**Background**

A rental firm hires out robot arms to coffee bars, trade fairs and small workshops. It needs a six-axis collaborative arm with a hand for serving paper cups. Units are moved weekly, knocked in transport, splashed, and set up by staff who aren't robot technicians. The maker, a small robot builder with a machine shop, will build 500 a year.

**Goals**

- Carry 5 kg, hand included, at 933 mm from the shoulder axis to the last wrist axis.
- Turn at 150°/s in base, shoulder and elbow, and at 180°/s in the wrist.
- Turn ±180° in every joint; ±145° is enough at the elbow.
- Repeat a position within ±0.1 mm.
- Hold any pose with full load when the supply fails, and stop on touching a person.
- Hold a full 200 ml cup (0.2 kg, 52 mm across at the foot, 70 mm at the rim, 76 mm high) and release it.
- Let a damaged joint be exchanged as a unit with hand tools.

**Constraints**

- Complete arm with base plate and hand: 32 kg at most, for two people to lift.
- IP64, 0 to 40 °C.
- The firm's tables have six M8 threads on a 210 mm circle. Its older stands take four M8 on a 110 mm square.
- Tool face to ISO 9409-1-50-4-M6, with 24 V at 0.8 A, two digital inputs, two digital outputs and two analogue inputs.
- The existing control box gives 48 V, 300 W on average, EtherCAT and a two-channel stop. Its cable ends in a size 3A heavy-duty plug with twelve 10 A poles and earth.
- Dedicated metal moulds and dies are allowed only for pieces needed at 1,000 or more a year.
- One person assembles each joint at a bench, with hand tools and a small press.

**Design reasoning**

## What the shoulder has to hold

I number the joints J1 (base) to J6 (last wrist joint). The worst case is the arm stretched level. With estimated link masses, the moment at J2 is:

9.81 × (5 × 0.933 + 9.6 × 0.225 + 3.7 × 0.65 + 1.55 × 0.83 + 1.55 × 0.93 + 0.6 × 0.933) = 123 N m

Tilting the tool outward adds about 2 N m. The same sum gives about 47 N m at J3. J4 sees about 8.5 N m, mostly 5 kg on a 135 mm lever, with the load centred at the tool face.

## Two joint sizes, each used three times

| Option | Result |
|---|---|
| One large size throughout | Each wrist joint gains about 3.65 kg. That adds 93 N m at J2: 216 N m, over the gear's 204 N m peak |
| Small joints from the elbow on | J3 needs 47 N m; the small gear's peak is 36 N m |
| **Large J1 to J3, small J4 to J6** | All loads are within the peaks, and each cast or moulded joint piece is needed at least 1,500 times a year |

J1 takes the large size too, because its output bearing carries the 123 N m as tilt.

The links are 450 and 383 mm, and the wrist adds 100 mm: 933 mm. Upper arm and forearm lie in planes 151.5 mm apart. In one plane, tubes of 100 and 75 mm folded to 145° would overlap for some 140 mm from the elbow axis.

## Torque without backlash

One arc minute of play at the shoulder moves the tool 0.27 mm, so ordinary planetary gears lose. I choose strain wave units with crossed-roller output bearings and frameless motors. With the flexspline held, the ratio is 202 / 2 = 101. I assume 70 % efficiency.

| | J1 to J3 | J4 to J6 |
|---|---|---|
| Worst static load | about 125 N m | about 8.5 N m |
| Gear, rated / peak | 87 / 204 N m | 10 / 36 N m |
| Motor, continuous | 2 × 101 × 0.7 = 141 N m | 0.32 × 101 × 0.7 = 23 N m |
| Brake | 2.6 × 101 = 263 N m | 0.35 × 101 = 35 N m |
| Motor speed needed / rated | 2,525 / 2,550 rpm | 3,030 / 3,060 rpm |

Spring-applied brakes close when power goes. A second absolute encoder reads the output through a tube in the hollow shaft. Its 18 bits are 0.0014°, or 0.022 mm at full reach.

## Ten wires through the middle

An outside cable loop would be torn off in rental use, so the harness runs through the joint centres, in bores of 8 and 6 mm. Central drives would need 13 leads a joint, hence 78 through J1, whose own motor sits above its output. A drive board in each joint cuts that to ten: four for power, two stop lines and two data pairs. The wires lie loose over at least 170 mm, so half a turn twists them by about 1,060° per metre.

One stop channel is the only supply of gate drivers and brakes; the other gates the commands. On the large board a soft pad passes the transistors' heat to an aluminium bridge: 1.5 mm / (3 W/m K × 15 × 32 mm) = 1.0 K/W.

## Links that come apart from outside

An axial bolt circle would need a wide flange or access from inside. Instead each link has a spigot in the next link's port, clocked by a pin, sealed by an O-ring and clamped by radial screws. Rubber bands cover all but the elbow's large-end screws.

Friction carries the load. I allow 4 kN net preload for M4, 2 kN for M3, and a friction coefficient of 0.15. In bending, a port starts to slip at about screws × preload × 0.15 × radius / 2:

- large port, 16 M4: 240 N m against 204 N m peak;
- small port, 8 M3: 37 N m against 36 N m peak;
- elbow's small port: the weight of the level forearm and its payload alone loads it with about 37 N m, so it gets 19 M3, good for 88 N m.

## A slanted seam

The large side port reaches 131 mm above the output rim, but the drive board lies at 120.6 mm. A level seam above the port would bury the board. The seam therefore slants by 21° (24° on the small joints), high over the port and low opposite, where a key reaches the output encoder's set screw.

## Materials and processes

| Pieces | Material | Process and what it asks |
|---|---|---|
| Six housings | A356 | Gravity die casting, 1,500 a size; gear and front-bearing seats turned in one chucking |
| Elbow | A356 | Sand casting, as 500 a year don't earn a metal die; 5 mm walls, one core |
| Caps | ABS | Injection moulding; 1.2° draft |
| Bands | NBR | Compression moulding |
| Cap gaskets | EPDM foam | Cut on a steel-rule die |
| Tubes, collars | 6061-T6 | Turned, bonded and cross-pinned; both tube ends drilled in one jig |
| Plate, foot, flanges, bracket, brake plates, seal carriers | 6061-T6 | Turned or milled |
| Motor shafts | 42CrMo4 | Turned, hardened under the seals, ground |
| Wire tubes | Stainless 304 | Turned from drawn tube |
| Heat bridges | 6063-T6 | Extruded, sawn |
| Fingers | Phenolic laminate | Milled to the cup's taper |
| Circuit boards | FR4 | Etched and reflowed |

Gears, motors, brakes, bearings, encoder rings, connectors and gripper are bought.

The upper tube is 100 mm across with a 3 mm wall. At its pin groove, 1.9 mm of wall remains, less the pin holes: 123 N m / 13,000 mm³ = 9 MPa. At the 204 N m peak, tripled at the holes' edges, it's 47 MPa; 6061-T6 bears about 95 MPa in fatigue. Stiffness sets the diameter: a 75 mm tube would bend 2.4 times as much.

## Bench order and field exchange

Stator and shaft enter the housing from the cap end, the gear from the output end. Brake, encoders and boards then stack over the brake plate. The bare foot is bolted down first. J1 and J2 are joined on the bench and set on it; the rest follows outward, threading each harness on the way.

To exchange a joint, one removes its cap and bands, unplugs the trunks, cuts their ties, takes the plugs off their wires, undoes the radial screws and pulls the spigots. The motor's encoder ring is bonded and needs a puller, so that repair belongs on the bench.

## Check against the brief

| Target | Verdict |
|---|---|
| 5 kg at 933 mm | Met for peak torque, with the load centred at the tool face; 50 mm further out, J4 reaches its gear's rated 10 N m. At J2, 123 N m exceeds the gear's 87 N m rated mean, so long work at full reach shortens its life: I must ask for the firm's work cycle and work out the mean. The motors' heat in closed housings at 40 °C is also to be worked out before their 141 N m counts |
| 150 and 180°/s | Met only at a full 48 V: 2,550 × 6 / 101 = 151.5°/s and 3,060 × 6 / 101 = 181.8°/s. At 6.3 A the 6 m supply cable loses about 0.7 V, or 1.5 %, so loaded joints may miss; still faster windings must be worked out. Motors wound for 2,500 and 3,000 rpm would miss by 1 %; the faster windings take 2 % more current |
| ±180°, elbow ±145° | Met as joint travel: ±180° and ±164°. On a table, the table stops the upper arm earlier, and the hand blocks some wrist poses |
| ±0.1 mm | To be tested; the encoder step is 0.022 mm |
| Hold on power loss | Missed in a stop from full speed: a large brake that closes then can load its gear beyond the 204 N m peak; how far is to be tested. At rest the joints hold: 263 N m against about 125, and 35 against about 8.5. The large brakes need weaker springs, their torque still to be worked out so that they hold the arm but spare gear and ports. A spring that just holds J2's 125 N m could, in J3, put up to 125 × 407 / 483 = 105 N m on the elbow's small port, which holds 88, so J3 may need a weaker one of its own. A small brake could put up to 35 + 350 × 0.0485 = 52 N m on J4's side port, which holds 37, so its spring needs the same sum. Stops get longer, and holding at full reach is to be checked again |
| Stop on contact | To be tested; it's sensed from motor current, with no torque sensor |
| Cup | To be tested; it hangs by its taper, and the fingers open 8 mm each. A self-locking worm in the gripper keeps them shut without power; with a plain rack and pinion a hot drink could fall. As drawn, the jaws reach 3 mm below the cup's foot, so it would drop onto a flat counter: the fingers must be bored wider, to grip it nearer its rim |
| Joint exchange | To be tested |
| 32 kg | Met by estimate: 28.1 kg |
| Weekly moves, lay staff | To be tested, with knocks in transport and set-up by the firm's own people |
| IP64, 0 to 40 °C | To be tested |
| Table, stand and tool face | Met: 210 mm circle, 110 mm square, ISO pattern |
| Tool supply and signals | Met: 1 A continuous against 0.8 A, six signals |
| Control box and plug | Met for 48 V, EtherCAT and size 3A. Whether the box's first stop channel can feed gate drivers and brakes with 1.4 A at 48 V is to be asked |
| 300 W average | To be tested; lifting at full reach and speed takes 123 × 2.62 = 322 W plus losses for a moment, so the average over the work cycle must be worked out |
| Metal tooling from 1,000 a year | Met: the fewest from any such tool is 1,500 |
| One person, hand tools, small press | To be tested on the first joints |

Weak spots, all still open:

- The wrist's small ports may slip in a jam. With the tool blocked 100 mm from J4, its gear's 36 N m peak would put 36 + 360 × 0.0485 = 53 N m on its side port, which holds 37. If J3 gave 204 N m against a blocked tool, the elbow's small port would see about 170 N m and might slip. J3's own side port would then see up to 204 + 422 × 0.0775 = 237 N m and holds 240, so a jam nearer the elbow could make it slip too. A loosened link could come down on someone, so the drives cap J3 at 85 N m (85 × 407 / 483 = 72 at the elbow's small port) and J4 to J6 at 20 N m (20 + 200 × 0.0485 = 30), at the cost of acceleration. Caps for J1 and J2 are still to be worked out: they must fall as the tool comes nearer those joints' axes, where the same torque pushes harder. No cap holds back the rotors' momentum when the tool hits something at speed, so its load on the ports is to be worked out, then tested.
- There are no hard stops; the controller alone protects the wires from overtwisting. Each joint needs a trailing stop that still allows its full travel.
- The gripper's short lead is outside and can be caught; the bracket needs a cover for it.
- The encoder readers' pads and radii must be checked against data sheets before boards are ordered.

## Harsh brakes, slipping links

The model that follows has neither the weaker brake springs nor caps for J1 and J2 yet. No arm leaves for a coffee bar until both are settled.

design.py (build123d, millimetres) builds the pieces and their assembly, and ends with product, the parts list, where each made piece names the folder of its shop programs. Its other words: bodies: what moves as one, the first standing still; joins: how the copies of a body hold; joints: a tree, each at 0 in the pose drawn; loose: taken away before the rest moves; stops: copies that meet at the end of a range; couples: gears, screws, belts and cables; order: each copy with the way it comes from, and how far; show: about six seconds of the product at work; stands: false if it is held, hung or bolted down; mounted: what a wall, door or bench holds; yearly: how many are made in a year; spec: the ratings, loads, sizes and flows of such a product; drives: what moves each axis; tools: tool points with their payload; unit: two parts of one bought reducer or screw; harnesses: wires and cables with their ends, holds and runs, cut to length; tolerances: datums, sizes and fits that matter, by piece. Part 1 of 3:

FILE: design.py
"""Six-axis collaborative arm, 5 kg payload, 933 mm reach, on its mounting plate, with a cup gripper."""

import math
from functools import cache
from types import SimpleNamespace

from build123d import *


# ---- Links and pose
UPPER_ARM = 450
FOREARM = 383
UPPER_ARM_RISE = 47.5  # degrees above level
FOREARM_FALL = 47.5  # degrees below level
FOOT_TURN = 28  # of the foot's sides against the arm's plane
SEAM = 0.5  # running gap between a housing's rim and the next link

# ---- Fits and fasteners
SLIP = 0.06  # off a spigot that slides into its H7 bore
SNUG = 0.02  # off a link's spigot (g6 in a port bored H7), so that its screws can draw the port's wall onto it
CLOSE = 0.01  # off each seat that centres the wave generator in its gear
PRESS, TUBE_PRESS = 0.01, 0.04  # on a bearing's journal, and on the wire tube's seat
BOND, WIDE_BOND = 0.06, 0.15  # on the diameter of a bonded seat; wide for the tubes, and for the stator, whose housing grows when warm
BAND_STRETCH = 0.021  # a rubber band's bore is this much under its neck
LEAD = 0.5  # lead-in chamfer
EDGE_BREAK = 0.4  # chamfer on cut edges that a hand meets
PITCH = {2: 0.4, 2.5: 0.45, 3: 0.5, 4: 0.7, 6: 1, 8: 1.25}
CLEAR = {2: 2.4, 2.5: 2.9, 3: 3.4, 4: 4.5, 6: 6.6, 8: 9}
HEAD = {2: 3.8, 2.5: 4.5, 3: 5.5, 4: 7, 6: 10, 8: 13}  # ISO 4762
KEY = {2: 1.5, 2.5: 2, 3: 2.5, 4: 3, 6: 5, 8: 6}
SINK = {3: 6, 4: 7.5, 6: 11, 8: 15}  # counterbores
FLUSH = 2.24  # head of an ISO 10642 screw, in diameters
DOWEL, KEY_OUT, KEY_SLOT = 3, 2, 3.02  # a spigot's key pin, how far it stands out, and its slot in the port
PORT_RING, PORT_CORNER = 1.5, 2.2  # O-ring in the corner of a port's floor, and the side of its three-cornered room: squeezed 14 %
BOARD = 1.6

# ---- The two joint modules. A joint's z runs from the housing's output rim toward its cap, and x toward its side port.
LARGE = SimpleNamespace(
    name="Large", size=25, od=122, wall=4.5, top=156,
    port_z=72, port_end=77.5, port_od=118, blend=5, neck_od=116, neck=10, band_od=121,
    seam_z=114, seam_slant=21, cap_wall=2.5, cap_edge=5, bead=5, facet_x=41, facet_z=116,
    cap_screw_r=52, boss_od=10.5, cap_hole=6.6, cap_posts=(60, 34),
    spigot=100, port_id=92, screw=4, screws=16, port_screw=12, key_pin=8, collar_pin=20,
    gear_od=110, gear_face=10, gear_ring=19, gear_seat=41, brim=3, gear_pcd=102, gear_screw=30, gear_screws=12,
    spline_od=85, spline_pcd=77, teeth_d=63.5, flange_screw=16, flange_pocket=60, output_seal=5,
    web=6, hub_od=56, shaft_seal=(32, 4), nose_seal=(18, 24, 3), bearing=(25, 37, 7), bearing_name="6805",
    carrier=(54, 2.5), carrier_screw=(3, 8), carrier_screw_r=22.5, spring_strip=0.4, spring_free=3,
    stator_od=85, stator_id=63, stack=20, winding=5.5, rim=3, rotor_id=51,
    shaft_end=22, shaft_bore=15, flat=1, clip=(21, 1.2), tube=(8, 12, 14), tube_bearing=(12, 18, 4),
    plate_z=82, plate=7, plate_screw=(4, 16), plate_screw_r=50,
    brake=(76, 16), brake_screw=(3, 22), brake_screw_r=34,
    post=3, post_af=5.5, post_r=44.5, board_post=24, board_od=97, bushing=(8.5, 11),
    bridge=32, pedestal=(13, 28), bridge_wall=(40.5, 45), toe=(53.3, 4),
)
SMALL = SimpleNamespace(
    name="Small", size=14, od=78, wall=3.5, top=119,
    port_z=51, port_end=48.5, port_od=75.5, blend=1.2, neck_od=74, neck=8, band_od=78.5,
    seam_z=82, seam_slant=24, cap_wall=2, cap_edge=5, bead=4, facet_x=33, facet_z=96,
    cap_screw_r=30.5, boss_od=9.8, cap_hole=6.4, cap_posts=(50, 45),
    spigot=62, port_id=56, screw=3, screws=8, port_screw=8, key_pin=6, collar_pin=16,
    gear_od=70, gear_face=7, gear_ring=13, gear_seat=30, brim=2, gear_pcd=64, gear_screw=22, gear_screws=8,
    spline_od=50, spline_pcd=44, teeth_d=35.6, flange_screw=12, flange_pocket=34, output_seal=4,
    web=5, hub_od=36.5, shaft_seal=(23, 3), nose_seal=(13, 19, 3), bearing=(17, 26, 5), bearing_name="6803",
    carrier=(40, 2), carrier_screw=(2.5, 6), carrier_screw_r=16.3, spring_strip=0.3, spring_free=2.4,
    stator_od=50, stator_id=35, stack=10, winding=3.5, rim=2.5, rotor_id=26,
    shaft_end=15, shaft_bore=11, flat=0.6, clip=(14.3, 1), tube=(6, 8, 10), tube_bearing=(8, 12, 3.5),
    plate_z=56, plate=5, plate_screw=(2.5, 10), plate_screw_r=30.5,
    brake=(44, 14), brake_screw=(2, 18), brake_screw_r=19,
    post=2.5, post_af=5, post_r=27, board_post=22, board_od=66, bushing=(7, 9.5),
    bridge=16, pedestal=(12.5, 19.5), bridge_wall=(24.6, 27.4), toe=(33.3, 2),
)
for j in (LARGE, SMALL):  # heights that follow from the stack
    j.socket = j.neck + SEAM  # depth of a port's bore
    j.front_bearing = j.gear_seat + j.carrier[1]
    j.bearing_stop = j.front_bearing + j.bearing[2]
    j.hub_top = j.bearing_stop + 1.5
    j.stack_z = j.hub_top + 1.5
    j.plate_top = j.plate_z + j.plate
    j.rear_bearing = j.stack_z + j.stack + j.winding
    j.encoder_z = j.plate_top + j.board_post
    j.ring_top = j.encoder_z - 1.4  # 0.4 under the readers
    j.shaft_top = j.ring_top - 3
    j.cam_z = (j.gear_face + 1, j.gear_ring + 4)
    j.nose_seat = j.gear_face - 3 - LEAD - j.nose_seal[2]  # floor of the inner seal's pocket in the output flange
    j.flange_floor = j.nose_seat - 5
    j.brake_hub_z = j.plate_top + 0.5
    j.flange_seat = j.gear_face + 1.5 * j.screw - j.flange_screw
    j.plate_od = j.od - 2 * j.wall - 2
WAVE_SPRING = 1.5  # working height
SNAP_RING = (0.7, 1.75, 1.2)  # its groove's depth on the diameter, its width and its thickness
SET_SCREW, SET_SCREW_WAY = 2.5, 150  # of the output's encoder ring; a key reaches it where the housing's rim is low
BUSHING_SPLIT, BUSHING_SLANT = 1.6, 35  # width and angle; it lies opposite the post that the wires are tied to
BOARD_GAP = 6  # between encoder board and drive board
PAD, PAD_GAP = 2, 1.5  # soft thermal pad under the power stage, and what it is squeezed to
GASKET, GASKET_GAP = 3, 2  # self-adhesive closed-cell EPDM foam on the cap, squeezed by a third
CAP_SCREW, CAP_POST_AF, CAP_WASHER = 3, 5.5, 0.5
CAP_DRAFT = 1.2
CAP_SCREW_ANGLES = (60, 300, 180)  # the last one lies in the facet
WELL_NOTCH, WELL_LIP = 5, 4  # the small cap's steep facet opens into that well, this wide and down to a lip this high and 1 thick
CAP_RIB_ANGLES, CAP_TONGUE = (40, 125, 155, 205, 235, 320), 4  # the ribs end in tongues that centre the cap in the housing
POST_ANGLES = (0, 120, 240)
CARRIER_ANGLES = (30, 150, 270)
BRAKE_ANGLES = (60, 180, 300)
PLATE_SCREW_ANGLES, BRIDGE_SCREW_ANGLES = (35, 160, 200, 260, 325), (82, 98)  # the last two also hold the heat bridge
TRUNK_WAY, MOTOR_WAY, BRAKE_WAY, ENCODER_WAY = 17, 141, 219, 275  # where leads rise past plate and boards

# ---- Mounting plate and foot
PLATE_OD, PLATE_T, PLATE_EDGE = 240, 20, 1.5
TABLE_PCD, TABLE_HOLES, TABLE_SINK = 210, 6, 9
TABLE_PIN = (8, 10)  # two reamed holes from below, for dowels in the table
FOOT_PIN, FOOT_PIN_R = (6, 16), 63  # two dowels between plate and foot
FOOT_PIN_SLOT = (8, 6.02, 9)  # length, width and depth: the second dowel only clocks the foot, so their distance may stray
SPARE_PCD = 160
FOOT_BOLTS = 110  # square
FOOT_H, FOOT_FLAT, FOOT_FACE, EAR_R = 61.5, 58, 26, 8.5
SKIRT_TOP, SKIRT_LOW, SKIRT_R = 30, 18, 88
BOLT_SEAT = 14
FOOT_RECESS, FOOT_RING = (105, 4), (95, 5)  # the O-ring in it seals the foot to the plate
FOOT_ROOM, FOOT_BORE, FOOT_FLOOR, FOOT_LEDGE = 96, 66, 12, 10  # room below, bore, height and thickness of the earth screw's ledge
INLET_Z, INLET_HOLE, INLET_SCREWS, INLET_THREAD = 21, 22, 30, 7  # size 3A heavy-duty connector

# ---- Tubes and their collars
UPPER_TUBE, FORE_TUBE, TUBE_WALL = 100, 75, 3
UPPER_COLLAR = ((113, 6.5), (108, 4))  # diameter and length of its two steps
FORE_COLLAR = ((FORE_TUBE, 2),)
COLLAR_LAP, LAP_WALL = 30, 2.5  # each end of a tube is bored to this wall
TUBE_PIN, TUBE_PIN_Z, TUBE_PIN_ANGLES = (4, 8), 5, (90, 270)  # cross pins clock each collar in its tube and back the glue
COLLAR_RING = (98, 4)  # O-ring stretched round the upper tube, over its pins
RING_GROOVE = (3, 0.6)  # width and depth of its seat

# ---- Elbow: z runs along J3 from its mouth, x along the forearm
ELBOW_RISE, ELBOW_END, ELBOW_RIM, ELBOW_WALL = 79, 76, 12, 5
ELBOW_PLACES = 20  # round its small port, which bears the whole forearm: the key pin takes one, and screws the others
ELBOW_ROWS = [  # outer point, inner point, half width
    ((-61, 12), (61, 12), 61), ((-59, 34), (60, 18), 60), ((-52, 55), (59, 23), 59), ((-40, 74), (59, 29), 56), ((-23, 90), (60, 33), 53),
    ((-3, 102), (61, 36), 49), ((20, 111), (63, 39), 44), ((44, 116), (66, 40.5), 40), ((68, 117), (68, 41), 38)]

# ---- Tool flange, with a face to ISO 9409-1-50-4-M6
TOOL_OD, TOOL_BODY, TOOL_L = 77, 33, 39.5
ISO_SPIGOT, ISO_PCD, ISO_RECESS, ISO_PIN, ISO_THREAD = 63, 50, (31.5, 6), 6, 7.5
TOOL_ROOM = 26  # depth of the board's room
TOOL_BOARD_OD, TOOL_POST_R, TOOL_POST, TOOL_THREAD = 53, 22, 3, 6.5
TOOL_POST_ANGLES = (90, 180, 270)
TOOL_SOCKET_Z, TOOL_SOCKET_SEAT, TOOL_SOCKET_FACE = 15, 37, 13

# ---- Gripper: x along it from the tool axis, z up from the tool face
BRACKET = (-34, 86, 68, 10)  # from, to, width, thickness
BRACKET_PILOT, GRIP_SINK = 3, 4.2
GRIP_FROM, GRIP_TO, GRIP_W, GRIP_H, GRIP_SLOPE = 3, 108, 44, 27, 24
GRIP_SCREWS = [(x, y) for x in (44, 60) for y in (-16, 16)]
JAW = (18, 10, 8)  # length, width, height
JAW_SHUT, JAW_STROKE, JAW_SQUEEZE = 5.5, 10, 2  # on the cup, each jaw has this much travel left before its shut stop
JAW_Y = JAW_SHUT + JAW_SQUEEZE
JAW_RANGE = [-JAW_SQUEEZE, JAW_STROKE - JAW_SQUEEZE]
JAW_SCREWS = (GRIP_TO + 6, GRIP_TO + 13)
FINGER_T, FINGER_W, FINGER_TIP = 10, 5, 16
CUP_X, CUP_TOP, CUP_BOTTOM, CUP_H, CUP_Z = 171, 70, 52, 76, -36
GRIP_TOP = -BRACKET[3]
JAW_TOP = GRIP_TOP - GRIP_H + JAW[2] - 2
PINION, PINION_D, RACK = (GRIP_TO - 12, 0, JAW_TOP + 1), 6, (5, 21, 2)


def polar(r, angle, z=0):
    return Vector(r * math.cos(math.radians(angle)), r * math.sin(math.radians(angle)), z)


def tan(angle):
    return math.tan(math.radians(angle))


def circle_of(n, first=0):
    return [first + 360 * k / n for k in range(n)]


def upright(r, angles, z):
    """Places round the axis, looking up."""
    return [Location(polar(r, a, z), (0, 0, a)) for a in angles]


def hanging(r, angles, z):
    """Places round the axis, looking down."""
    return [Location(polar(r, a, z), (180, 0, 0)) for a in angles]


def radial(r, angles, z):
    """Places round the axis, looking outward."""
    return [Plane(polar(r, a, z), x_dir=(0, 0, 1), z_dir=polar(1, a)).location for a in angles]


def half_section(*points):
    """A face through (radius, z) points, to be revolved about z."""
    with BuildSketch(Plane.XZ) as section:
        with BuildLine():
            Polyline(*points, close=True)
        make_face()
    return section.sketch


def ring_section(bore, outside, low, high, edge=0):
    """With edge, the two lower corners are chamfered."""
    r, out = bore / 2, outside / 2
    foot = [(r, low + edge), (r + edge, low), (out - edge, low), (out, low + edge)] if edge else [(r, low), (out, low)]
    return half_section(*foot, (out, high), (r, high))


@cache
def tapped(m, depth):
    """A blind thread below z = 0, with the tap drill's run-out."""
    core, end = (m - PITCH[m]) / 2, -depth - 2.5 * PITCH[m]
    with BuildPart() as hole:
        revolve(half_section((0, 0.2), (m / 2, 0.2), (m / 2, -depth), (core, -depth), (core, end), (0, end - 0.6 * core)), Axis.Z)
    return hole.part


@cache
def sunk(m, below, above):
    """A clearance hole below a screw head's seat on z = 0, and its counterbore above."""
    with BuildPart() as hole:
        revolve(half_section((0, -below), (CLEAR[m] / 2, -below), (CLEAR[m] / 2, 0), (SINK[m] / 2, 0), (SINK[m] / 2, above), (0, above)), Axis.Z)
    return hole.part


@cache
def countersunk(m, below):
    """A clearance hole below z = 0, with a 90 degree seat for a flush head."""
    r, head = CLEAR[m] / 2, FLUSH * m / 2
    with BuildPart() as hole:
        revolve(half_section((0, -below), (r, -below), (r, r - head), (head, 0), (0, 0)), Axis.Z)
    return hole.part


@cache
def drilled(d, depth):
    """A blind hole below z = 0 that ends in the drill's point."""
    with BuildPart() as hole:
        revolve(half_section((0, 0.2), (d / 2, 0.2), (d / 2, -depth), (0, -depth - 0.3 * d)), Axis.Z)
    return hole.part


UP, DOWN = (Align.CENTER, Align.CENTER, Align.MIN), (Align.CENTER, Align.CENTER, Align.MAX)
OVER = Rot(180, 0, 0)


# ---- Ports. Every link joins the next by a spigot in a port: a key pin clocks it, an O-ring seals it, and radial cap screws, sunk under the band,
# clamp the port's wall onto the spigot. Friction carries the link.
# A port's mouth lies on z = 0 and looks up.
def port_angles(j):
    return tuple(circle_of(j.screws, 180 / j.screws))


ELBOW_ANGLES = tuple(circle_of(ELBOW_PLACES)[1:])


def key_depth(j):
    return j.neck / 2 + 2


def port_seat_r(j, outside):
    return outside / 2 - j.screw - 0.2


def port_screws(j, outside, angles=None):
    """The seats of their heads."""
    return radial(port_seat_r(j, outside), angles or port_angles(j), -j.neck / 2)


def port_bore_points(j):
    r = j.spigot / 2
    return [(r + LEAD, 0), (r, -LEAD), (r, -j.socket)]


@cache
def port_holes(size, outside, angles=None):
    j = MODULES[size]
    with BuildPart() as holes:
        with Locations(*port_screws(j, outside, angles)):
            add(sunk(j.screw, port_seat_r(j, outside) - j.spigot / 2 + 1, j.screw + 1))
        with BuildSketch():
            with Locations((j.spigot / 2, 0)):
                SlotCenterToCenter(2 * KEY_OUT, KEY_SLOT)
        extrude(amount=-key_depth(j))
    return holes.part


def spigot_thread(j):
    return j.port_screw - (port_seat_r(j, j.neck_od) - j.spigot / 2) + 3 * PITCH[j.screw]


def dowel_depth(j):
    return j.key_pin - KEY_OUT


@cache
def spigot_holes(size):
    j = MODULES[size]
    with BuildPart() as holes:
        with Locations(*radial(j.spigot / 2, port_angles(j), -j.neck / 2)):
            add(tapped(j.screw, spigot_thread(j)))
        with Locations(*radial(j.spigot / 2, [0], -j.neck / 2)):
            add(drilled(DOWEL, dowel_depth(j) + 0.6))
    return holes.part


MODULES = {j.size: j for j in (LARGE, SMALL)}


def band(j):
    with BuildPart() as strap:
        revolve(ring_section(round((1 - BAND_STRETCH) * j.neck_od, 1), j.band_od, -j.neck, 0), Axis.Z)
        fillet(strap.edges().filter_by(GeomType.CIRCLE).group_by(SortBy.RADIUS)[-1], 0.8)
    return strap.part


def make_large_band():
    return band(LARGE)


def make_small_band():
    return band(SMALL)


# ---- Housings, gaskets and caps
def side_port(j):
    return Plane((j.port_end, 0, j.port_z), x_dir=(0, 0, 1), z_dir=(1, 0, 0)).location


def seam_plane(j, lift=0):
    """The slanted face between housing and cap."""
    return Plane((0, 0, j.seam_z), x_dir=(1, 0, tan(j.seam_slant)), z_dir=(-tan(j.seam_slant), 0, 1)).offset(lift)


def housing_skin(j, low, port_end):
    """Barrel and side port, blended."""
    with BuildPart() as skin:
        with Locations((0, 0, low)):
            Cylinder(j.od / 2, j.top - low, align=UP, rotation=(0, 0, 180))
        with Locations(Location((0, 0, j.port_z), (0, 90, 0))):
            Cylinder(j.port_od / 2, port_end, align=UP)
        fillet(skin.edges().filter_by(GeomType.BSPLINE), j.blend)
    return skin.part


def port_room(j, end):
    """The cored pocket behind the side port; above the brake plate it opens into the barrel, for the harness."""
    step = j.gear_seat + 3.5 * j.screw + 1
    with BuildPart() as room:
        with Locations(Location((0, 0, j.port_z), (0, 90, 0))):
            Cylinder(j.port_id / 2, end, align=UP)
        revolve(half_section((0, 0), (j.od / 2 - 0.5, 0), (j.od / 2 - 0.5, step - 5), (j.plate_od / 2 - 0.5, step), (j.plate_od / 2 - 0.5, j.plate_z + 3),
                             (j.stator_od / 2 - 4, j.plate_z + 3), (j.stator_od / 2 - 4, j.top), (0, j.top)).rotate(Axis.Z, 180), Axis.Z, mode=Mode.SUBTRACT)
    return room.part


def gear_angles(j):
    return circle_of(j.gear_screws, 180 / j.gear_screws)


def gear_thread(j):
    return j.gear_screw - (j.gear_seat - j.gear_ring) + 1.2


def plate_thread(j):
    return j.plate_screw[1] - j.plate + 1.2


def gear_side_points(j):
    """Seats for output seal, gear, seal carrier and front bearing. All are entered from the output end, so that one chucking turns them."""
    gear, recess, race, eye = j.gear_od / 2, j.carrier[0] / 2, j.bearing[1] / 2, j.shaft_seal[0] / 2
    return [(gear + LEAD, 0), (gear, LEAD), (gear, j.gear_seat), (recess + 0.3, j.gear_seat), (recess, j.gear_seat + 0.3), (recess, j.front_bearing),
            (race + 0.3, j.front_bearing), (race, j.front_bearing + 0.3), (race, j.bearing_stop), (eye, j.bearing_stop), (eye, j.hub_top)]


def housing(j):
    stator, web, inside = (j.stator_od + WIDE_BOND) / 2, j.gear_seat + j.web, j.od / 2 - j.wall
    with BuildPart() as case:
        add(housing_skin(j, 0, j.port_end - j.neck))
        with Locations(side_port(j)):
            Cylinder(j.neck_od / 2, j.neck, align=DOWN)
        with Locations(seam_plane(j)):
            Box(2 * j.od, 2 * j.od, j.od, align=UP, mode=Mode.SUBTRACT)
        revolve(half_section(  # seats for gear, front bearing, stator and brake plate
            (0, 0), *gear_side_points(j), (j.hub_od / 2, j.hub_top), (j.hub_od / 2, web), (j.stator_od / 2 - j.rim + 1.2, web),
            (j.stator_od / 2 - j.rim + 1.2, j.stack_z), (stator, j.stack_z), (stator, j.plate_z - LEAD), (stator + LEAD, j.plate_z), (inside, j.plate_z),
            (inside, j.top), (0, j.top)).rotate(Axis.Z, 180), Axis.Z, mode=Mode.SUBTRACT)
        add(port_room(j, j.port_end), mode=Mode.SUBTRACT)
        revolve(side_port(j) * half_section((0, 0), *port_bore_points(j), (0, -j.socket)), Axis((0, 0, j.port_z), (1, 0, 0)), mode=Mode.SUBTRACT)
        with Locations(side_port(j)):
            add(port_holes(j.size, j.neck_od), mode=Mode.SUBTRACT)
        with Locations(*hanging(j.gear_pcd / 2, gear_angles(j), j.gear_seat)):
            add(tapped(j.screw, gear_thread(j)), mode=Mode.SUBTRACT)
        with Locations(*upright(j.carrier_screw_r, CARRIER_ANGLES, j.hub_top)):
            Hole(j.carrier_screw[0] / 2)
        with Locations(*upright(j.plate_screw_r, PLATE_SCREW_ANGLES + BRIDGE_SCREW_ANGLES, j.plate_z)):
            add(tapped(j.plate_screw[0], plate_thread(j)), mode=Mode.SUBTRACT)
    return case.part


def make_large_housing():
    return housing(LARGE)


def make_small_housing():
    return housing(SMALL)


def gasket_radii(j):
    """Half axes of the housing's rim on the slanted face, outside and inside."""
    stretch = 1 / math.cos(math.radians(j.seam_slant))
    return [(r * stretch, r) for r in (j.od / 2, j.od / 2 - j.wall)]


def gasket(j):
    outside, inside = gasket_radii(j)
    with BuildPart() as sheet:
        with BuildSketch():
            Ellipse(*outside)
            Ellipse(*inside, mode=Mode.SUBTRACT)
        extrude(amount=GASKET)
    return sheet.part


def make_large_gasket():
    return gasket(LARGE)


def make_small_gasket():
    return gasket(SMALL)


def cap_post_tops(j):
    return [j.plate_top + j.cap_posts[a == 180] for a in CAP_SCREW_ANGLES]


def cap_dome(j, inset):
    """The cap's drafted drum with its facet and rounded edges; inset by the wall, it is the room inside."""
    low = j.seam_z - j.od / 2 * tan(j.seam_slant) - 4
    r = j.od / 2 + 0.2 - inset
    facet = Plane((-j.facet_x, 0, j.top), x_dir=(0, 1, 0), z_dir=(j.facet_z - j.top, 0, j.od / 2 - j.facet_x)).offset(-inset)
    with BuildPart() as dome:
        with Locations((0, 0, low)):
            Cone(r, r - (j.top - inset - low) * tan(CAP_DRAFT), j.top - inset - low, align=UP)
        fillet(dome.edges().filter_by(GeomType.CIRCLE).sort_by(Axis.Z)[-1], j.cap_edge - inset)
        split(bisect_by=facet, keep=Keep.BOTTOM)
        fillet(dome.faces().filter_by(facet)[0].edges(), j.cap_edge - inset - 0.7)
    return dome.part


def cap_skin(j, lift=GASKET_GAP):
    """The cap's outside: dome, bead along the seam, and three screw wells."""
    low = j.seam_z - j.od / 2 * tan(j.seam_slant) - 4
    with BuildPart() as bead:
        with Locations((0, 0, low)):
            Cone(j.od / 2 + 1, j.od / 2 + 1 - (j.top - low) * tan(CAP_DRAFT), j.top - low, align=UP)
        split(bisect_by=seam_plane(j, j.bead), keep=Keep.BOTTOM)
    with BuildPart() as skin:
        add(cap_dome(j, 0))
        add(bead.part)
        split(bisect_by=seam_plane(j, lift), keep=Keep.TOP)
        for a, z in zip(CAP_SCREW_ANGLES, cap_post_tops(j)):
            with Locations(polar(j.cap_screw_r, a, z + j.cap_wall)):
                Cone(j.cap_hole / 2, j.cap_hole / 2 + (j.top - z) * tan(CAP_DRAFT), j.top - z, align=UP, mode=Mode.SUBTRACT)
        if j is SMALL:
            lip = cap_post_tops(j)[-1] + j.cap_wall + WELL_LIP
            with BuildSketch(*upright(j.cap_screw_r, CAP_SCREW_ANGLES[-1:], lip)):
                Rectangle(j.cap_hole, WELL_NOTCH, align=(Align.MIN, Align.CENTER))
            extrude(amount=j.top - lip, taper=-CAP_DRAFT, mode=Mode.SUBTRACT)
    return skin.part


def cap_room(j):
    """The room under the cap, round its three bosses."""
    with BuildPart() as room:
        add(cap_dome(j, j.cap_wall))
        for a, z in zip(CAP_SCREW_ANGLES, cap_post_tops(j)):
            with BuildSketch(Location(polar(j.cap_screw_r + j.boss_od / 2, a, z), (0, 0, a))):
                SlotCenterToCenter(j.boss_od, j.boss_od)
            extrude(amount=j.top - z, taper=-CAP_DRAFT, mode=Mode.SUBTRACT)
            with Locations(polar(j.cap_screw_r, a, z)):
                Cylinder(CLEAR[CAP_SCREW] / 2, j.cap_wall, align=UP)
    return room.part


def cap_ribs(j):
    """Ribs down the wall. Each goes on past the seam as a tongue with a lead-in, 0.3 inside the housing's cast bore."""
    thick, outer = j.cap_wall - 0.5, j.od / 2 - j.wall - 0.3
    tips = [Location(polar(outer - thick, a, j.seam_z + polar(outer, a).X * tan(j.seam_slant) - CAP_TONGUE), (0, 0, a)) for a in CAP_RIB_ANGLES]
    with BuildPart() as tongue:
        with BuildSketch():
            Rectangle(thick, thick, align=(Align.MIN, Align.CENTER))
        extrude(amount=2.5 * CAP_TONGUE, taper=-0.6)
        chamfer(tongue.edges().group_by(Axis.Z)[0].sort_by(Axis.X)[-1], 0.8)
    with BuildPart() as ribs:
        with BuildSketch(*tips):
            Rectangle(2 * j.wall, thick, align=(Align.MIN, Align.CENTER))
        extrude(amount=j.od, taper=-0.6)
        add(cap_dome(j, j.cap_wall / 2), mode=Mode.INTERSECT)
        split(bisect_by=seam_plane(j, GASKET_GAP), keep=Keep.TOP)
        with Locations(*tips):
            add(tongue.part)
    return ribs.part


def cap(j):
    with BuildPart() as lid:
        add(cap_skin(j))
        add(cap_room(j), mode=Mode.SUBTRACT)
        add(cap_ribs(j))
    return lid.part


def make_large_cap():
    return cap(LARGE)


def make_small_cap():
    return cap(SMALL)


# ---- Plate and foot
FOOT_HOLES = [(x * FOOT_BOLTS / 2, y * FOOT_BOLTS / 2) for x, y in ((1, 1), (-1, 1), (-1, -1), (1, -1))]
TABLE_ANGLES = circle_of(TABLE_HOLES)
SPARE_HOLES = [polar(TABLE_PCD / 2, a + b) for a in TABLE_ANGLES for b in (-20, 20)] + [polar(SPARE_PCD / 2, a + b) for a in circle_of(4) for b in (-15, 15)]
FOOT_PORT = Pos(0, 0, FOOT_H)
INLET = Plane((-FOOT_FLAT, 0, INLET_Z), x_dir=(0, 1, 0), z_dir=(-1, 0, 0)).location
LEDGE_R = FOOT_BORE / 2 + 7
EARTHS = hanging(LEDGE_R, (90, 270), FOOT_FLOOR)  # one screw for the earth lead, one for the cable's screen
FOOT_TIE_PIN, FOOT_TIE_WAY = 20, 330  # a pin in the ledge that the trunk is tied to
FOOT_PIN_ANGLES, TABLE_PIN_ANGLES = (45, 225), (90, 270)


def make_mounting_plate():
    with BuildPart() as plate:
        Cylinder(PLATE_OD / 2, PLATE_T, align=UP)
        chamfer(plate.edges().filter_by(GeomType.CIRCLE).sort_by(Axis.Z)[-1], PLATE_EDGE)
        chamfer(plate.edges().filter_by(GeomType.CIRCLE).sort_by(Axis.Z)[0], EDGE_BREAK)
        with Locations(*upright(TABLE_PCD / 2, TABLE_ANGLES, PLATE_T - TABLE_SINK)):
            add(sunk(8, PLATE_T, PLATE_T), mode=Mode.SUBTRACT)
        with Locations(*FOOT_HOLES):
            Hole(8 / 2)
        with Locations(*SPARE_HOLES):
            Hole(6 / 2)
        chamfer([mouth.edge() for mouth in plate.faces().sort_by(Axis.Z)[-1].inner_wires()], EDGE_BREAK)
        with Locations(*upright(FOOT_PIN_R, FOOT_PIN_ANGLES, PLATE_T)):
            add(drilled(FOOT_PIN[0], FOOT_PIN[1] / 2 + 0.6), mode=Mode.SUBTRACT)
        with Locations(*hanging(TABLE_PCD / 2, TABLE_PIN_ANGLES, 0)):
            add(drilled(*TABLE_PIN), mode=Mode.SUBTRACT)
    return plate.part


def foot_outline():
    """Four flats, and an ear round each bolt."""
    with BuildSketch() as outline:
        for x, y in FOOT_HOLES:
            sx, sy = math.copysign(1, x), math.copysign(1, y)
            with BuildLine():
                ear = CenterArc((x, y), EAR_R, math.degrees(math.atan2(y, x)) - 55, 110)
                sides = [(sx * FOOT_FACE, sy * FOOT_FLAT), (0, sy * FOOT_FLAT), (0, 0), (sx * FOOT_FLAT, 0), (sx * FOOT_FLAT, sy * FOOT_FACE)]
                Polyline(ear @ 1, *sides[::int(sx * sy)], ear @ 0)
            make_face()
    return outline.sketch


def foot_profile():
    j, (recess, deep) = LARGE, FOOT_RECESS
    return [(recess / 2, 0), (SKIRT_R, 0), (SKIRT_R, SKIRT_LOW), (j.od / 2, SKIRT_TOP), (j.od / 2, FOOT_H - j.neck), (j.neck_od / 2, FOOT_H - j.neck),
            (j.neck_od / 2, FOOT_H), *[(r, FOOT_H + z) for r, z in port_bore_points(j)], (j.port_id / 2, FOOT_H - j.socket), (j.port_id / 2, FOOT_FLOOR + FOOT_LEDGE),
            (FOOT_BORE / 2, FOOT_FLOOR + FOOT_LEDGE), (FOOT_BORE / 2, FOOT_FLOOR), (FOOT_ROOM / 2, FOOT_FLOOR), (FOOT_ROOM / 2, deep), (recess / 2, deep)]


def make_foot():
    with BuildPart() as foot:
        extrude(foot_outline(), FOOT_H - LARGE.neck)
        with Locations(FOOT_PORT):
            Cylinder(LARGE.od / 2, LARGE.neck, align=DOWN)
        revolve(half_section(*foot_profile()).rotate(Axis.Z, 45), Axis.Z, mode=Mode.INTERSECT)
        with Locations(FOOT_PORT):
            add(port_holes(LARGE.size, LARGE.neck_od), mode=Mode.SUBTRACT)
        with Locations(*[(x, y, BOLT_SEAT) for x, y in FOOT_HOLES]):
            add(sunk(8, BOLT_SEAT, SKIRT_TOP), mode=Mode.SUBTRACT)
        with Locations(INLET):
            Cylinder(INLET_HOLE / 2, FOOT_FLAT / 2, align=DOWN, mode=Mode.SUBTRACT)
            with GridLocations(INLET_SCREWS, 0, 2, 1):
                add(tapped(3, INLET_THREAD), mode=Mode.SUBTRACT)
        with Locations(*EARTHS):
            Cylinder(4 / 2, FOOT_LEDGE, align=DOWN, mode=Mode.SUBTRACT)
        with Locations(polar(LEDGE_R, FOOT_TIE_WAY, FOOT_FLOOR)):
            Cylinder(DOWEL / 2, FOOT_LEDGE, align=UP, mode=Mode.SUBTRACT)
        with Locations(*hanging(FOOT_PIN_R, FOOT_PIN_ANGLES[:1], 0)):
            add(drilled(FOOT_PIN[0], FOOT_PIN[1] / 2 + 1.6), mode=Mode.SUBTRACT)
        with BuildSketch(*upright(FOOT_PIN_R, FOOT_PIN_ANGLES[1:], 0)):
            SlotOverall(*FOOT_PIN_SLOT[:2])
        extrude(amount=FOOT_PIN_SLOT[2], mode=Mode.SUBTRACT)
    return foot.part


# ---- Upper arm, elbow and forearm
def collar_length(steps):
    return sum(length for _, length in steps)


def collar_profile(j, steps, tube):
    """Spigot for the port below z = 0, the steps that show, and the lap that is bonded into the tube as far as their shoulder."""
    r, lap, z = (j.spigot - SNUG) / 2, (tube - WIDE_BOND) / 2 - LAP_WALL, 0
    bore = j.spigot / 2 - 2 * j.screw
    points = [(bore, -j.neck), (r - PORT_CORNER + SEAM, -j.neck), (r, PORT_CORNER - j.socket), (r, 0)]
    for d, length in steps:
        points.append((d / 2, z))
        z += length
        points += [(d / 2, z - EDGE_BREAK), (d / 2 - EDGE_BREAK, z)] if d > tube else [(d / 2, z)]
    return points + [(lap, z), (lap, z + COLLAR_LAP - 1), (lap - 1, z + COLLAR_LAP), (bore + 1.5, z + COLLAR_LAP), (bore + 1.5, 1.5), (bore, 0)]


def tube_pins(steps, r):
    return radial(r, TUBE_PIN_ANGLES, collar_length(steps) + TUBE_PIN_Z)


def collar(j, steps, tube, angles=None):
    with BuildPart() as end:
        revolve(half_section(*collar_profile(j, steps, tube)), Axis.Z)
        with Locations(*radial(j.spigot / 2, angles or port_angles(j), -j.neck / 2)):
            Cylinder(j.screw / 2, 3 * j.screw, align=DOWN, mode=Mode.SUBTRACT)
        with Locations(*radial(j.spigot / 2, [0], -j.neck / 2)):
            Cylinder(DOWEL / 2, 3 * j.screw, align=DOWN, mode=Mode.SUBTRACT)
        with Locations(*tube_pins(steps, tube / 2)):
            Cylinder(TUBE_PIN[0] / 2, 2 * TUBE_PIN[1], align=DOWN, mode=Mode.SUBTRACT)
    return end.part


def make_upper_collar():
    return collar(LARGE, UPPER_COLLAR, UPPER_TUBE)


def make_elbow_collar():
    return collar(SMALL, FORE_COLLAR, FORE_TUBE, ELBOW_ANGLES)


def make_forearm_collar():
    return collar(SMALL, FORE_COLLAR, FORE_TUBE)


UPPER_TUBE_L = UPPER_ARM - 2 * (LARGE.port_end + collar_length(UPPER_COLLAR))
FORE_TUBE_L = FOREARM - ELBOW_END - SMALL.port_end - 2 * collar_length(FORE_COLLAR)


def tube_profile(d, length):
    r, seat, bore, deep = d / 2, d / 2 - LAP_WALL, d / 2 - TUBE_WALL, COLLAR_LAP + 0.5
    end = [(r, 0), (seat + LEAD, 0), (seat, LEAD), (seat, deep), (bore, deep + 0.5)]
    return end + [(x, length - z) for x, z in end[::-1]]


def tube_holes(d, length):
    """Both ends are drilled in one jig, which makes the two joints' axes parallel."""
    return [place for z in (TUBE_PIN_Z, length - TUBE_PIN_Z) for place in radial(d / 2, TUBE_PIN_ANGLES, z)]


def tube(d, length, grooved=False):
    with BuildPart() as pipe:
        revolve(half_section(*tube_profile(d, length)), Axis.Z)
        for z in (TUBE_PIN_Z, length - TUBE_PIN_Z) if grooved else ():
            revolve(ring_section(d - 2 * RING_GROOVE[1], d + 1, z - RING_GROOVE[0] / 2, z + RING_GROOVE[0] / 2), Axis.Z, mode=Mode.SUBTRACT)
        with Locations(*tube_holes(d, length)):
            Cylinder(TUBE_PIN[0] / 2, 4 * TUBE_WALL, mode=Mode.SUBTRACT)
    return pipe.part


def make_upper_tube():
    return tube(UPPER_TUBE, UPPER_TUBE_L, grooved=True)


def make_forearm_tube():
    return tube(FORE_TUBE, FORE_TUBE_L)


ELBOW_MOUTH = OVER
ELBOW_PORT = Plane((ELBOW_END, 0, ELBOW_RISE), x_dir=(0, 0, 1), z_dir=(1, 0, 0)).location
ELBOW_PORTS = ((LARGE, ELBOW_MOUTH, LARGE.od, port_angles(LARGE)), (SMALL, ELBOW_PORT, SMALL.neck_od, ELBOW_ANGLES))


@cache
def elbow_loft(inset):
    sections = []
    for (xo, zo), (xi, zi), half in ELBOW_ROWS:
        across, middle = Vector(xi - xo, 0, zi - zo), Vector(xi + xo, 0, zi + zo) / 2
        a, b = across.normalized() * (across.length / 2 - inset), Vector(0, half - inset, 0)
        sections.append(Face(Wire([Edge.make_bezier(middle + p, middle + p + q, middle + q, weights=[1, math.sqrt(0.5), 1])
                                   for p, q in ((a, b), (b, -a), (-a, -b), (-b, a))])))
    with BuildPart() as bend:
        loft(sections)
    return bend.part


def elbow_room(mouth, port):
    """The cored inside, from z = mouth to x = port; it narrows to a ledge behind each spigot."""
    with BuildPart() as room:
        add(elbow_loft(ELBOW_WALL))
        split(bisect_by=Plane.XY.offset(ELBOW_RIM + 4), keep=Keep.TOP)
        split(bisect_by=Plane.YZ.offset(ELBOW_END - SMALL.socket - 5), keep=Keep.BOTTOM)
        with Locations((0, 0, mouth)):
            Cylinder(LARGE.port_id / 2, ELBOW_RIM + 6 - mouth, align=UP)
        with Locations(Pos(port - ELBOW_END, 0, 0) * ELBOW_PORT):
            Cylinder(SMALL.port_id / 2, port - ELBOW_END + SMALL.socket + 7, align=DOWN)
    return room.part


def make_elbow():
    with BuildPart() as elbow:
        add(elbow_loft(0))
        Cylinder(LARGE.od / 2, ELBOW_RIM, align=UP)
        with Locations(ELBOW_PORT):
            Cylinder(SMALL.neck_od / 2, SMALL.neck, align=DOWN)
        add(elbow_room(0, ELBOW_END), mode=Mode.SUBTRACT)
        for j, port, outside, angles in ELBOW_PORTS:
            revolve(port * half_section((0, 0), *port_bore_points(j), (0, -j.socket)), Axis(port), mode=Mode.SUBTRACT)
            with Locations(port):
                add(port_holes(j.size, outside, angles), mode=Mode.SUBTRACT)
    return elbow.part


# ---- Made pieces inside a joint
def flange_profile(j):
    """z as in the joint: the spigot stands in the next link's port, the recess centres the ring gear, and the inner seal sits round the wire tube's bore."""
    r, low, top = (j.spigot - SNUG) / 2, -j.socket - SEAM, j.gear_face + 2
    bore, pocket, pilot, relief, seal = tube_seat(j) / 2, j.flange_pocket / 2, j.spline_od / 2, j.teeth_d / 2 - 2, j.nose_seal[1] / 2
    return [(bore, j.flange_floor), (pocket, j.flange_floor), (pocket, low + 1), (pocket + 1, low), (r - PORT_CORNER, low), (r, low + PORT_CORNER), (r, top - 1.5), (r - 0.6, top),
            (pilot + LEAD, top), (pilot, top - LEAD), (pilot, j.gear_face), (relief, j.gear_face), (relief, j.gear_face - 3), (seal + LEAD, j.gear_face - 3),
            (seal, j.gear_face - 3 - LEAD), (seal, j.nose_seat), (bore + 0.3, j.nose_seat), (bore, j.nose_seat - 0.3)]


def tube_seat(j):
    return j.tube[1] + 0.5


def output_flange(j):
    with BuildPart() as flange:
        revolve(half_section(*flange_profile(j)).rotate(Axis.Z, 7), Axis.Z)
        with Locations((0, 0, -SEAM)):
            add(spigot_holes(j.size), mode=Mode.SUBTRACT)
        with Locations(*hanging(j.spline_pcd / 2, circle_of(j.screws), j.flange_seat)):
            add(sunk(j.screw, j.flange_screw, j.flange_screw), mode=Mode.SUBTRACT)
    return flange.part


def make_large_output_flange():
    return output_flange(LARGE)


def make_small_output_flange():
    return output_flange(SMALL)


def shaft_seal_z(j):
    """The seal's back, clear of the snap ring."""
    return j.front_bearing - SNAP_RING[2] - 0.5


def carrier_profile(j):
    """Its flange, bedded in sealant, clamps the front bearing's outer ring against the housing's shoulder; its nose holds the shaft seal."""
    rim, seal, floor = (j.carrier[0] - SLIP) / 2, j.shaft_seal[0] / 2, shaft_seal_z(j) - j.shaft_seal[1]
    nose = seal + j.carrier[1] - 1
    return [(seal - 1, floor - 1), (nose, floor - 1), (nose, j.gear_seat), (rim, j.gear_seat), (rim, j.front_bearing - 0.4), (rim - 0.4, j.front_bearing),
            (seal + 0.3, j.front_bearing), (seal, j.front_bearing - 0.6), (seal, floor), (seal - 1, floor)]


def seal_carrier(j):
    with BuildPart() as carrier:
        revolve(half_section(*carrier_profile(j)), Axis.Z)
        with Locations(*hanging(j.carrier_screw_r, CARRIER_ANGLES, j.gear_seat)):
            add(countersunk(j.carrier_screw[0], j.carrier[1]), mode=Mode.SUBTRACT)
    return carrier.part


def make_large_seal_carrier():
    return seal_carrier(LARGE)


def make_small_seal_carrier():
    return seal_carrier(SMALL)


def shaft_grooves(j):
    """Diameter, and from and to along z: for a DIN 471 circlip before the wave generator, and a snap ring before the front bearing."""
    return (j.clip[0], j.cam_z[0] - j.clip[1] - 0.1, j.cam_z[0]), (j.bearing[0] - SNAP_RING[0], j.front_bearing - SNAP_RING[2], j.front_bearing + 0.1)


def shaft_seats(j):
    """Diameter, and from and to along z, of what is ground: nose for the inner seal, cam's seat, shaft seal's track, and both journals."""
    journal, groove = j.bearing[0] + PRESS, j.front_bearing - SNAP_RING[2] / 2
    return [(j.nose_seal[0], j.nose_seat + 0.5, j.gear_face - 2), (j.shaft_end - CLOSE, j.gear_face - 2, j.cam_z[1]), (j.bearing[0] - SLIP / 2, j.cam_z[1], groove),
            (journal, groove, j.bearing_stop), (journal, j.rear_bearing, j.brake_hub_z)]


def shaft_profile(j, stock=0):
    """stock: what is left on the seats for grinding."""
    nose, cam, track, journal, _ = (d / 2 + stock for d, _, _ in shaft_seats(j))
    low, step, _, groove, _ = (z for _, z, _ in shaft_seats(j))
    end, shoulder, rotor, hub = (j.shaft_end - SLIP / 2) / 2, j.bearing[0] / 2 + 1.3, (j.rotor_id - BOND) / 2, j.brake_hub_z
    bore, seat, floor = j.shaft_bore / 2, (j.tube_bearing[1] + BOND / 2) / 2, j.shaft_top - j.tube_bearing[2]
    lead = 0.3 + stock
    return [(bore, low), (nose - lead, low), (nose, low + 0.7), (nose, step), (cam - lead, step), (cam, step + 0.3), (cam, j.cam_z[1]), (track - lead, j.cam_z[1]),
            (track, j.cam_z[1] + 1), (track, groove - 0.3), (journal, groove + 0.3), (journal, j.bearing_stop), (shoulder, j.bearing_stop), (shoulder, j.stack_z - 1),
            (rotor + 1.5, j.stack_z - 1), (rotor + 1.5, j.stack_z), (rotor, j.stack_z), (rotor, j.stack_z + j.stack - LEAD),
            (rotor - LEAD, j.stack_z + j.stack), (shoulder, j.stack_z + j.stack), (shoulder, j.rear_bearing), (journal, j.rear_bearing), (journal, hub - 1),
            (journal - lead, hub), (end, hub), (end, j.shaft_top - 0.3), (end - 0.3, j.shaft_top), (seat + 0.2, j.shaft_top), (seat, j.shaft_top - 0.2), (seat, floor), (bore, floor)]


def shaft_flats(j):
    """From and to along z: one flat drives the wave generator, the other brake hub and encoder ring."""
    return (j.gear_face - 2, j.cam_z[1]), (j.brake_hub_z, j.shaft_top)


def motor_shaft(j):
    with BuildPart() as shaft:
        revolve(half_section(*shaft_profile(j)), Axis.Z)
        for d, low, high in shaft_grooves(j):
            revolve(ring_section(d, d + 3, low, high), Axis.Z, mode=Mode.SUBTRACT)
        for low, high in shaft_flats(j):
            with Locations((0, j.shaft_end / 2, low)):
                Box(j.shaft_end, 2 * j.flat, high - low, align=UP, mode=Mode.SUBTRACT)
    return shaft.part


def make_large_motor_shaft():
    return motor_shaft(LARGE)


def make_small_motor_shaft():
    return motor_shaft(SMALL)


TUBE_MOUTHS = (1, 0.6)  # radii that the harness bends over, at the flange and under the drive board


def wire_tube_profile(j):
    """Pressed into the flange; behind its bearing it carries the output's encoder ring, and lines the encoder board's hole."""
    bore, journal, middle = (d / 2 for d in j.tube)
    low, rear, top, fit, end = j.flange_floor, j.shaft_top - j.tube_bearing[2], drive_z(j) - 2.4, (tube_seat(j) + TUBE_PRESS) / 2, (output_ring_bore(j) - SNUG) / 2
    return [(bore, low), (fit - 0.2, low), (fit, low + 0.6), (fit, j.nose_seat), (middle, j.nose_seat), (middle, rear - 1), (journal + 0.6, rear - 0.6), (journal + 0.6, rear),
            (journal, rear), (journal, j.shaft_top - 0.6), (end, j.shaft_top - 0.1), (end, top - 0.4), (end - 0.3, top), (bore, top)]


def wire_tube(j):
    with BuildPart() as liner:
        revolve(half_section(*wire_tube_profile(j)), Axis.Z)
        for end, radius in zip((0, -1), TUBE_MOUTHS):
            fillet(liner.faces().sort_by(Axis.Z)[end].edges().sort_by(SortBy.RADIUS)[0], radius)
    return liner.part


def make_large_wire_tube():
    return wire_tube(LARGE)


def make_small_wire_tube():
    return wire_tube(SMALL)


def brake_plate_profile(j):
    """Its pilot is a skirt that reaches down round the end windings."""
    race, pilot, floor = j.bearing[1] / 2, (j.stator_od + WIDE_BOND - CLOSE) / 2, j.rear_bearing + j.bearing[2] + WAVE_SPRING
    under, low, skirt = j.rear_bearing + 1, j.rear_bearing - 2, j.stator_od / 2 - j.rim + 1
    return [(race - 2.5, j.plate_top), (race - 2.5, floor), (race, floor), (race, under + LEAD), (race + LEAD, under), (skirt, under), (skirt, low),
            (pilot - LEAD, low), (pilot, low + LEAD), (pilot, j.plate_z), (j.plate_od / 2, j.plate_z), (j.plate_od / 2, j.plate_top)]


def winding_r(j):
    return (j.stator_od / 2 - j.rim + j.stator_id / 2 + 1.3) / 2


def plate_notches(j):
    """Angle, radius of the round end's centre, and width: for the harness and for the motor's leads."""
    return (TRUNK_WAY, j.plate_od / 2 - 2, 9), (MOTOR_WAY, winding_r(j) + 1, 8)


def brake_plate_threads(j):
    return [(j.brake_screw[0], j.brake_screw_r, BRAKE_ANGLES), (j.post, j.post_r, POST_ANGLES), (CAP_SCREW, j.cap_screw_r, CAP_SCREW_ANGLES)]


def brake_plate(j):
    with BuildPart() as plate:
        revolve(half_section(*brake_plate_profile(j)), Axis.Z)
        with BuildSketch():
            for angle, r, width in plate_notches(j):
                with Locations(Location(polar(r + j.od / 4, angle), (0, 0, angle))):
                    SlotCenterToCenter(j.od / 2, width)
        extrude(amount=j.plate_top, mode=Mode.SUBTRACT)
        with Locations(*upright(j.plate_screw_r, PLATE_SCREW_ANGLES + BRIDGE_SCREW_ANGLES, j.plate_top)):
            Hole(CLEAR[j.plate_screw[0]] / 2)
        for m, r, angles in brake_plate_threads(j):
            with Locations(*upright(r, angles, j.plate_top)):
                Hole(m / 2)
    return plate.part


def make_large_brake_plate():
    return brake_plate(LARGE)


def make_small_brake_plate():
    return brake_plate(SMALL)


def bridge_section(j):
    """Toe on the brake plate, wall, shelf between the boards, and pedestal under the transistors."""
    (inner, step), (wall, heel), (toe, thick) = j.pedestal, j.bridge_wall, j.toe
    low, shelf, top = j.encoder_z + BOARD + 0.3, drive_z(j) - 3.4, drive_z(j) - PAD_GAP
    with BuildSketch(Plane.YZ) as section:
        Polygon((wall, j.plate_top), (toe, j.plate_top), (toe, j.plate_top + thick), (heel, j.plate_top + thick), (heel, shelf), (step, shelf), (step, top), (inner, top),
                (inner, low), (wall, low), align=None)
        fillet(section.vertices(), 0.5)
    return section.sketch


def bridge_screws(j):
    return upright(j.plate_screw_r, BRIDGE_SCREW_ANGLES, j.plate_top + j.toe[1])


def bridge_screw(j):
    return j.plate_screw[0], j.plate_screw[1] + j.toe[1]


def heat_bridge(j):
    """Leads the drive board's heat down to the housing."""
    with BuildPart() as bridge:
        extrude(bridge_section(j), j.bridge / 2, both=True)
        with Locations(*bridge_screws(j)):
            Hole(CLEAR[j.plate_screw[0]] / 2)
    return bridge.part


def make_large_heat_bridge():
    return heat_bridge(LARGE)


def make_small_heat_bridge():
    return heat_bridge(SMALL)


# ---- Boards
BOARD_HOLE = {2.5: 2.7, 3: 3.2}
ENCODER_DISC, ENCODER_ARM, ENCODER_BORE = 48, 9, 16
MOTOR_RING, OUTPUT_RING, OUTPUT_HUB = 44, 30, (15, 4.5)  # diameters of the two magnetic rings, and the hub of the inner one
TIE_POST, TOOL_TIE_POST, TIE_POST_HOLE = 14, 8, 1.5
TOOL_TIE = Vector(4, 0)
# Sockets: x, y, turn. J1 trunk in, J2 trunk out, J3 motor, J4 brake, J5 encoders; on the tool board J1 trunk in, J2 tool socket.
LARGE.sockets = {"J1": (28, 1, 90), "J2": (-27, -1, 90), "J3": (0, 34, 0), "J4": (-26, -21, 90), "J5": (3, -34, 0)}
SMALL.sockets = {"J1": (15.5, 1.2, 90), "J2": (-20.5, 0.5, 90), "J3": (0, 24.5, 0), "J4": (-17.5, -14.5, 90), "J5": (2, -21, 0)}
TOOL_SOCKETS = {"J1": (-12.3, 0, 90), "J2": (10.5, 0, 90)}
# Two rows, with the 48 V contacts at one end and the data pairs at the other; EtherCAT port A on J1, port B on J2
TRUNK_NETS = ("+48V", "GND", "STOP_A", "{}_TXP", "{}_RXP", "+48V", "GND", "STOP_B", "{}_TXN", "{}_RXN")
TOOL_TRUNK_NETS = ("+48V", "+48V", "GND", "GND", "A_TXP", "A_TXN", "A_RXP", "A_RXN")
ENCODER_NETS = ("+5V", "GND", "ENC_SCK", "ENC_MISO", "ENC_MOSI", "OUTPUT_CS", "MOTOR_CS", "GND")
TOOL_NETS = ("AI0", "AI1", "DI1", "DI0", "+24V", "DO1", "DO0", "GND")  # M8 pins 1 to 8


def trunk_nets(j, socket):
    """A small board passes the 48 V on through a fuse, as the wires behind it are thinner."""
    rail = "+48V_OUT" if j is SMALL and socket == "J2" else "+48V"
    return [rail if net == "+48V" else net.format("A" if socket == "J1" else "B") for net in TRUNK_NETS]


def drive_z(j):
    return j.encoder_z + BOARD + BOARD_GAP


def way_r(j):
    """Radius at which leads pass the drive board."""
    return j.board_od / 2 - 2.5

def tie_posts(j):
    """Beside the bushing, and behind the trunk's notch."""
    return polar(j.bushing[1] / 2 + 3, 0), polar(way_r(j) - 6.2, TRUNK_WAY)


def drive_board_outline(j):
    with BuildSketch() as outline:
        Circle(j.board_od / 2)
        notches = [(a, way_r(j), 8) for a in (TRUNK_WAY, MOTOR_WAY, BRAKE_WAY)] + [(ENCODER_WAY, way_r(j), 11)]
        notches += [(a, j.cap_screw_r, CAP_POST_AF + 2.5) for a in CAP_SCREW_ANGLES]
        for angle, r, width in notches:
            if r - width / 2 < j.board_od / 2:
                with Locations(Location(polar(r + 5, angle), (0, 0, angle))):
                    SlotCenterToCenter(10, width, mode=Mode.SUBTRACT)
        Circle(j.bushing[1] / 2, mode=Mode.SUBTRACT)
    return outline.sketch


def encoder_board_outline(j):
    with BuildSketch() as outline:
        Circle(ENCODER_DISC / 2)
        for angle in POST_ANGLES:
            with Locations(Location(polar(j.post_r / 2, angle), (0, 0, angle))):
                SlotCenterToCenter(j.post_r, ENCODER_ARM)
        with Locations(Location(polar(way_r(j) / 2 + 1.5, ENCODER_WAY), (0, 0, ENCODER_WAY))):
            Rectangle(way_r(j) + 3, 15)
        fillet([v for v in outline.vertices() if abs(Vector(v).length - ENCODER_DISC / 2) < 0.01], 1.5)
        Circle(ENCODER_BORE / 2, mode=Mode.SUBTRACT)
    return outline.sketch


def tool_board_outline():
    with BuildSketch() as outline:
        Circle(TOOL_BOARD_OD / 2)
    return outline.sketch


def board(outline, screw, r, angles, posts=()):
    with BuildPart() as card:
        extrude(outline, BOARD)
        with Locations(*upright(r, angles, BOARD)):
            Hole(BOARD_HOLE[screw] / 2)
        for post in posts:
            with Locations(post):
                Hole(TIE_POST_HOLE / 2)
    return card.part


def make_large_drive_board():
    return board(drive_board_outline(LARGE), LARGE.post, LARGE.post_r, POST_ANGLES, tie_posts(LARGE))


def make_small_drive_board():
    return board(drive_board_outline(SMALL), SMALL.post, SMALL.post_r, POST_ANGLES, tie_posts(SMALL))


def make_large_encoder_board():
    return board(encoder_board_outline(LARGE), LARGE.post, LARGE.post_r, POST_ANGLES)


def make_small_encoder_board():
    return board(encoder_board_outline(SMALL), SMALL.post, SMALL.post_r, POST_ANGLES)


def make_tool_board():
    return board(tool_board_outline(), SMALL.post, TOOL_POST_R, TOOL_POST_ANGLES, [TOOL_TIE])


# ---- Tool flange, bracket and fingers
ISO_ANGLES = circle_of(4, 45)
TOOL_SOCKET = radial(TOOL_SOCKET_SEAT, [0], -TOOL_SOCKET_Z)[0]


def tool_flange_profile():
    """Its port looks up from z = 0."""
    j, r, (recess, deep) = SMALL, TOOL_OD / 2, ISO_RECESS
    return [(0, deep - TOOL_L), (recess / 2, deep - TOOL_L), (recess / 2, 1 - TOOL_L), (recess / 2 + 1, -TOOL_L), (ISO_SPIGOT / 2 - 1, -TOOL_L), (ISO_SPIGOT / 2, 1 - TOOL_L),
            (ISO_SPIGOT / 2, -TOOL_BODY), (r - 1.5, -TOOL_BODY), (r, 1.5 - TOOL_BODY), (r, -j.neck), (j.neck_od / 2, -j.neck), (j.neck_od / 2, 0), *port_bore_points(j),
            (j.port_id / 2, -j.socket), (j.port_id / 2, -TOOL_ROOM), (0, -TOOL_ROOM)]


def make_tool_flange():
    with BuildPart() as flange:
        revolve(half_section(*tool_flange_profile()).rotate(Axis.Z, 90), Axis.Z)
        add(port_holes(SMALL.size, SMALL.neck_od), mode=Mode.SUBTRACT)
        with Locations(*hanging(ISO_PCD / 2, ISO_ANGLES, -TOOL_L)):
            add(tapped(6, ISO_THREAD), mode=Mode.SUBTRACT)
        with Locations(*hanging(ISO_PCD / 2, [0], -TOOL_L)):
            add(drilled(ISO_PIN, ISO_PIN + 1), mode=Mode.SUBTRACT)
        with Locations(*upright(TOOL_POST_R, TOOL_POST_ANGLES, -TOOL_ROOM)):
            add(tapped(SMALL.post, TOOL_THREAD), mode=Mode.SUBTRACT)
        with Locations(TOOL_SOCKET):  # spot face and M8 x 0.5 thread for the tool socket
            Cylinder(TOOL_SOCKET_FACE / 2, 3, align=UP, mode=Mode.SUBTRACT)
            Cylinder(8 / 2, 12, align=DOWN, mode=Mode.SUBTRACT)
    return flange.part


def bracket_outline():
    start, end, width, _ = BRACKET
    with BuildSketch() as outline:
        with Locations(((start + end) / 2, 0)):
            RectangleRounded(end - start, width, 4)
    return outline.sketch


def make_gripper_bracket():
    """Its top lies on the tool face; the screws over the gripper are countersunk."""
    with BuildPart() as bracket:
        extrude(bracket_outline(), GRIP_TOP)
        Cylinder((ISO_RECESS[0] - SLIP) / 2, BRACKET_PILOT, align=UP)
        chamfer(bracket.edges().sort_by(Axis.Z)[-1], LEAD)
        with Locations(*hanging(ISO_PCD / 2, ISO_ANGLES[1:3], GRIP_TOP)):
            Hole(CLEAR[6] / 2)
        with Locations(*hanging(ISO_PCD / 2, ISO_ANGLES[::3], GRIP_TOP)):
            CounterSinkHole(CLEAR[6] / 2, FLUSH * 6 / 2, counter_sink_angle=90)
        with Locations((-ISO_PCD / 2, 0)):
            Hole((ISO_PIN - 0.02) / 2)
        with Locations(*[(x, y, -GRIP_SINK) for x, y in GRIP_SCREWS]):
            add(sunk(4, 10, 5), mode=Mode.SUBTRACT)
    return bracket.part


def cup_r(z):
    return (CUP_BOTTOM + (CUP_TOP - CUP_BOTTOM) * (z - CUP_Z) / CUP_H) / 2


FINGER_BORE = cup_r(JAW_TOP), cup_r(JAW_TOP + FINGER_T)  # radii below and above: the bow lies on the cup's cone over its whole height


def finger_outline(side):
    """A shank on the jaw and a bow round the cup; side is 1 for the far finger and -1 for the near one."""
    outside = FINGER_BORE[1] + FINGER_W
    with BuildSketch() as outline:
        with Locations((CUP_X, 0)):
            Circle(outside)
        with Locations((GRIP_TO + 1, JAW_Y)):
            Rectangle(CUP_X - GRIP_TO, JAW[1], align=(Align.MIN, Align.CENTER))
        with Locations((GRIP_TO + 1, JAW_Y - JAW[1] / 2)):
            Rectangle(CUP_X + FINGER_TIP - GRIP_TO - 1, CUP_TOP, align=Align.MIN, mode=Mode.INTERSECT)
        with Locations((CUP_X, 0)):
            Circle(FINGER_BORE[0], mode=Mode.SUBTRACT)
        fillet(outline.vertices().sort_by_distance((CUP_X - outside + 2, JAW_Y + JAW[1] / 2))[0], 8)
        if side < 0:
            mirror(about=Plane.XZ, mode=Mode.REPLACE)
    return outline.sketch


def finger(side):
    with BuildPart() as bow:
        extrude(finger_outline(side), FINGER_T, dir=(0, 0, 1))
        with Locations((CUP_X, 0)):
            Cone(*FINGER_BORE, FINGER_T, align=UP, mode=Mode.SUBTRACT)
        with Locations(*[(x, side * JAW_Y) for x in JAW_SCREWS]):
            Hole(CLEAR[3] / 2)
    return bow.part


def make_far_finger():
    return finger(1)


def make_near_finger():
    return finger(-1)


# ---- Standard parts
def turned(section):
    with BuildPart() as part:
        revolve(section, Axis.Z)
    return part.part


@cache
def make_cap_screw(m, length):
    r, head, tip = m / 2, HEAD[m] / 2, 0.12 * m
    with BuildPart() as screw:
        revolve(half_section((0, -length), (r - tip, -length), (r, tip - length), (r, 0), (head, 0), (head, 0.9 * m), (0.9 * head, m), (0, m)), Axis.Z)
        with BuildSketch(Plane.XY.offset(m)):
            RegularPolygon(KEY[m] / 2, 6, major_radius=False)
        extrude(amount=-0.55 * m, mode=Mode.SUBTRACT)
    return screw.part
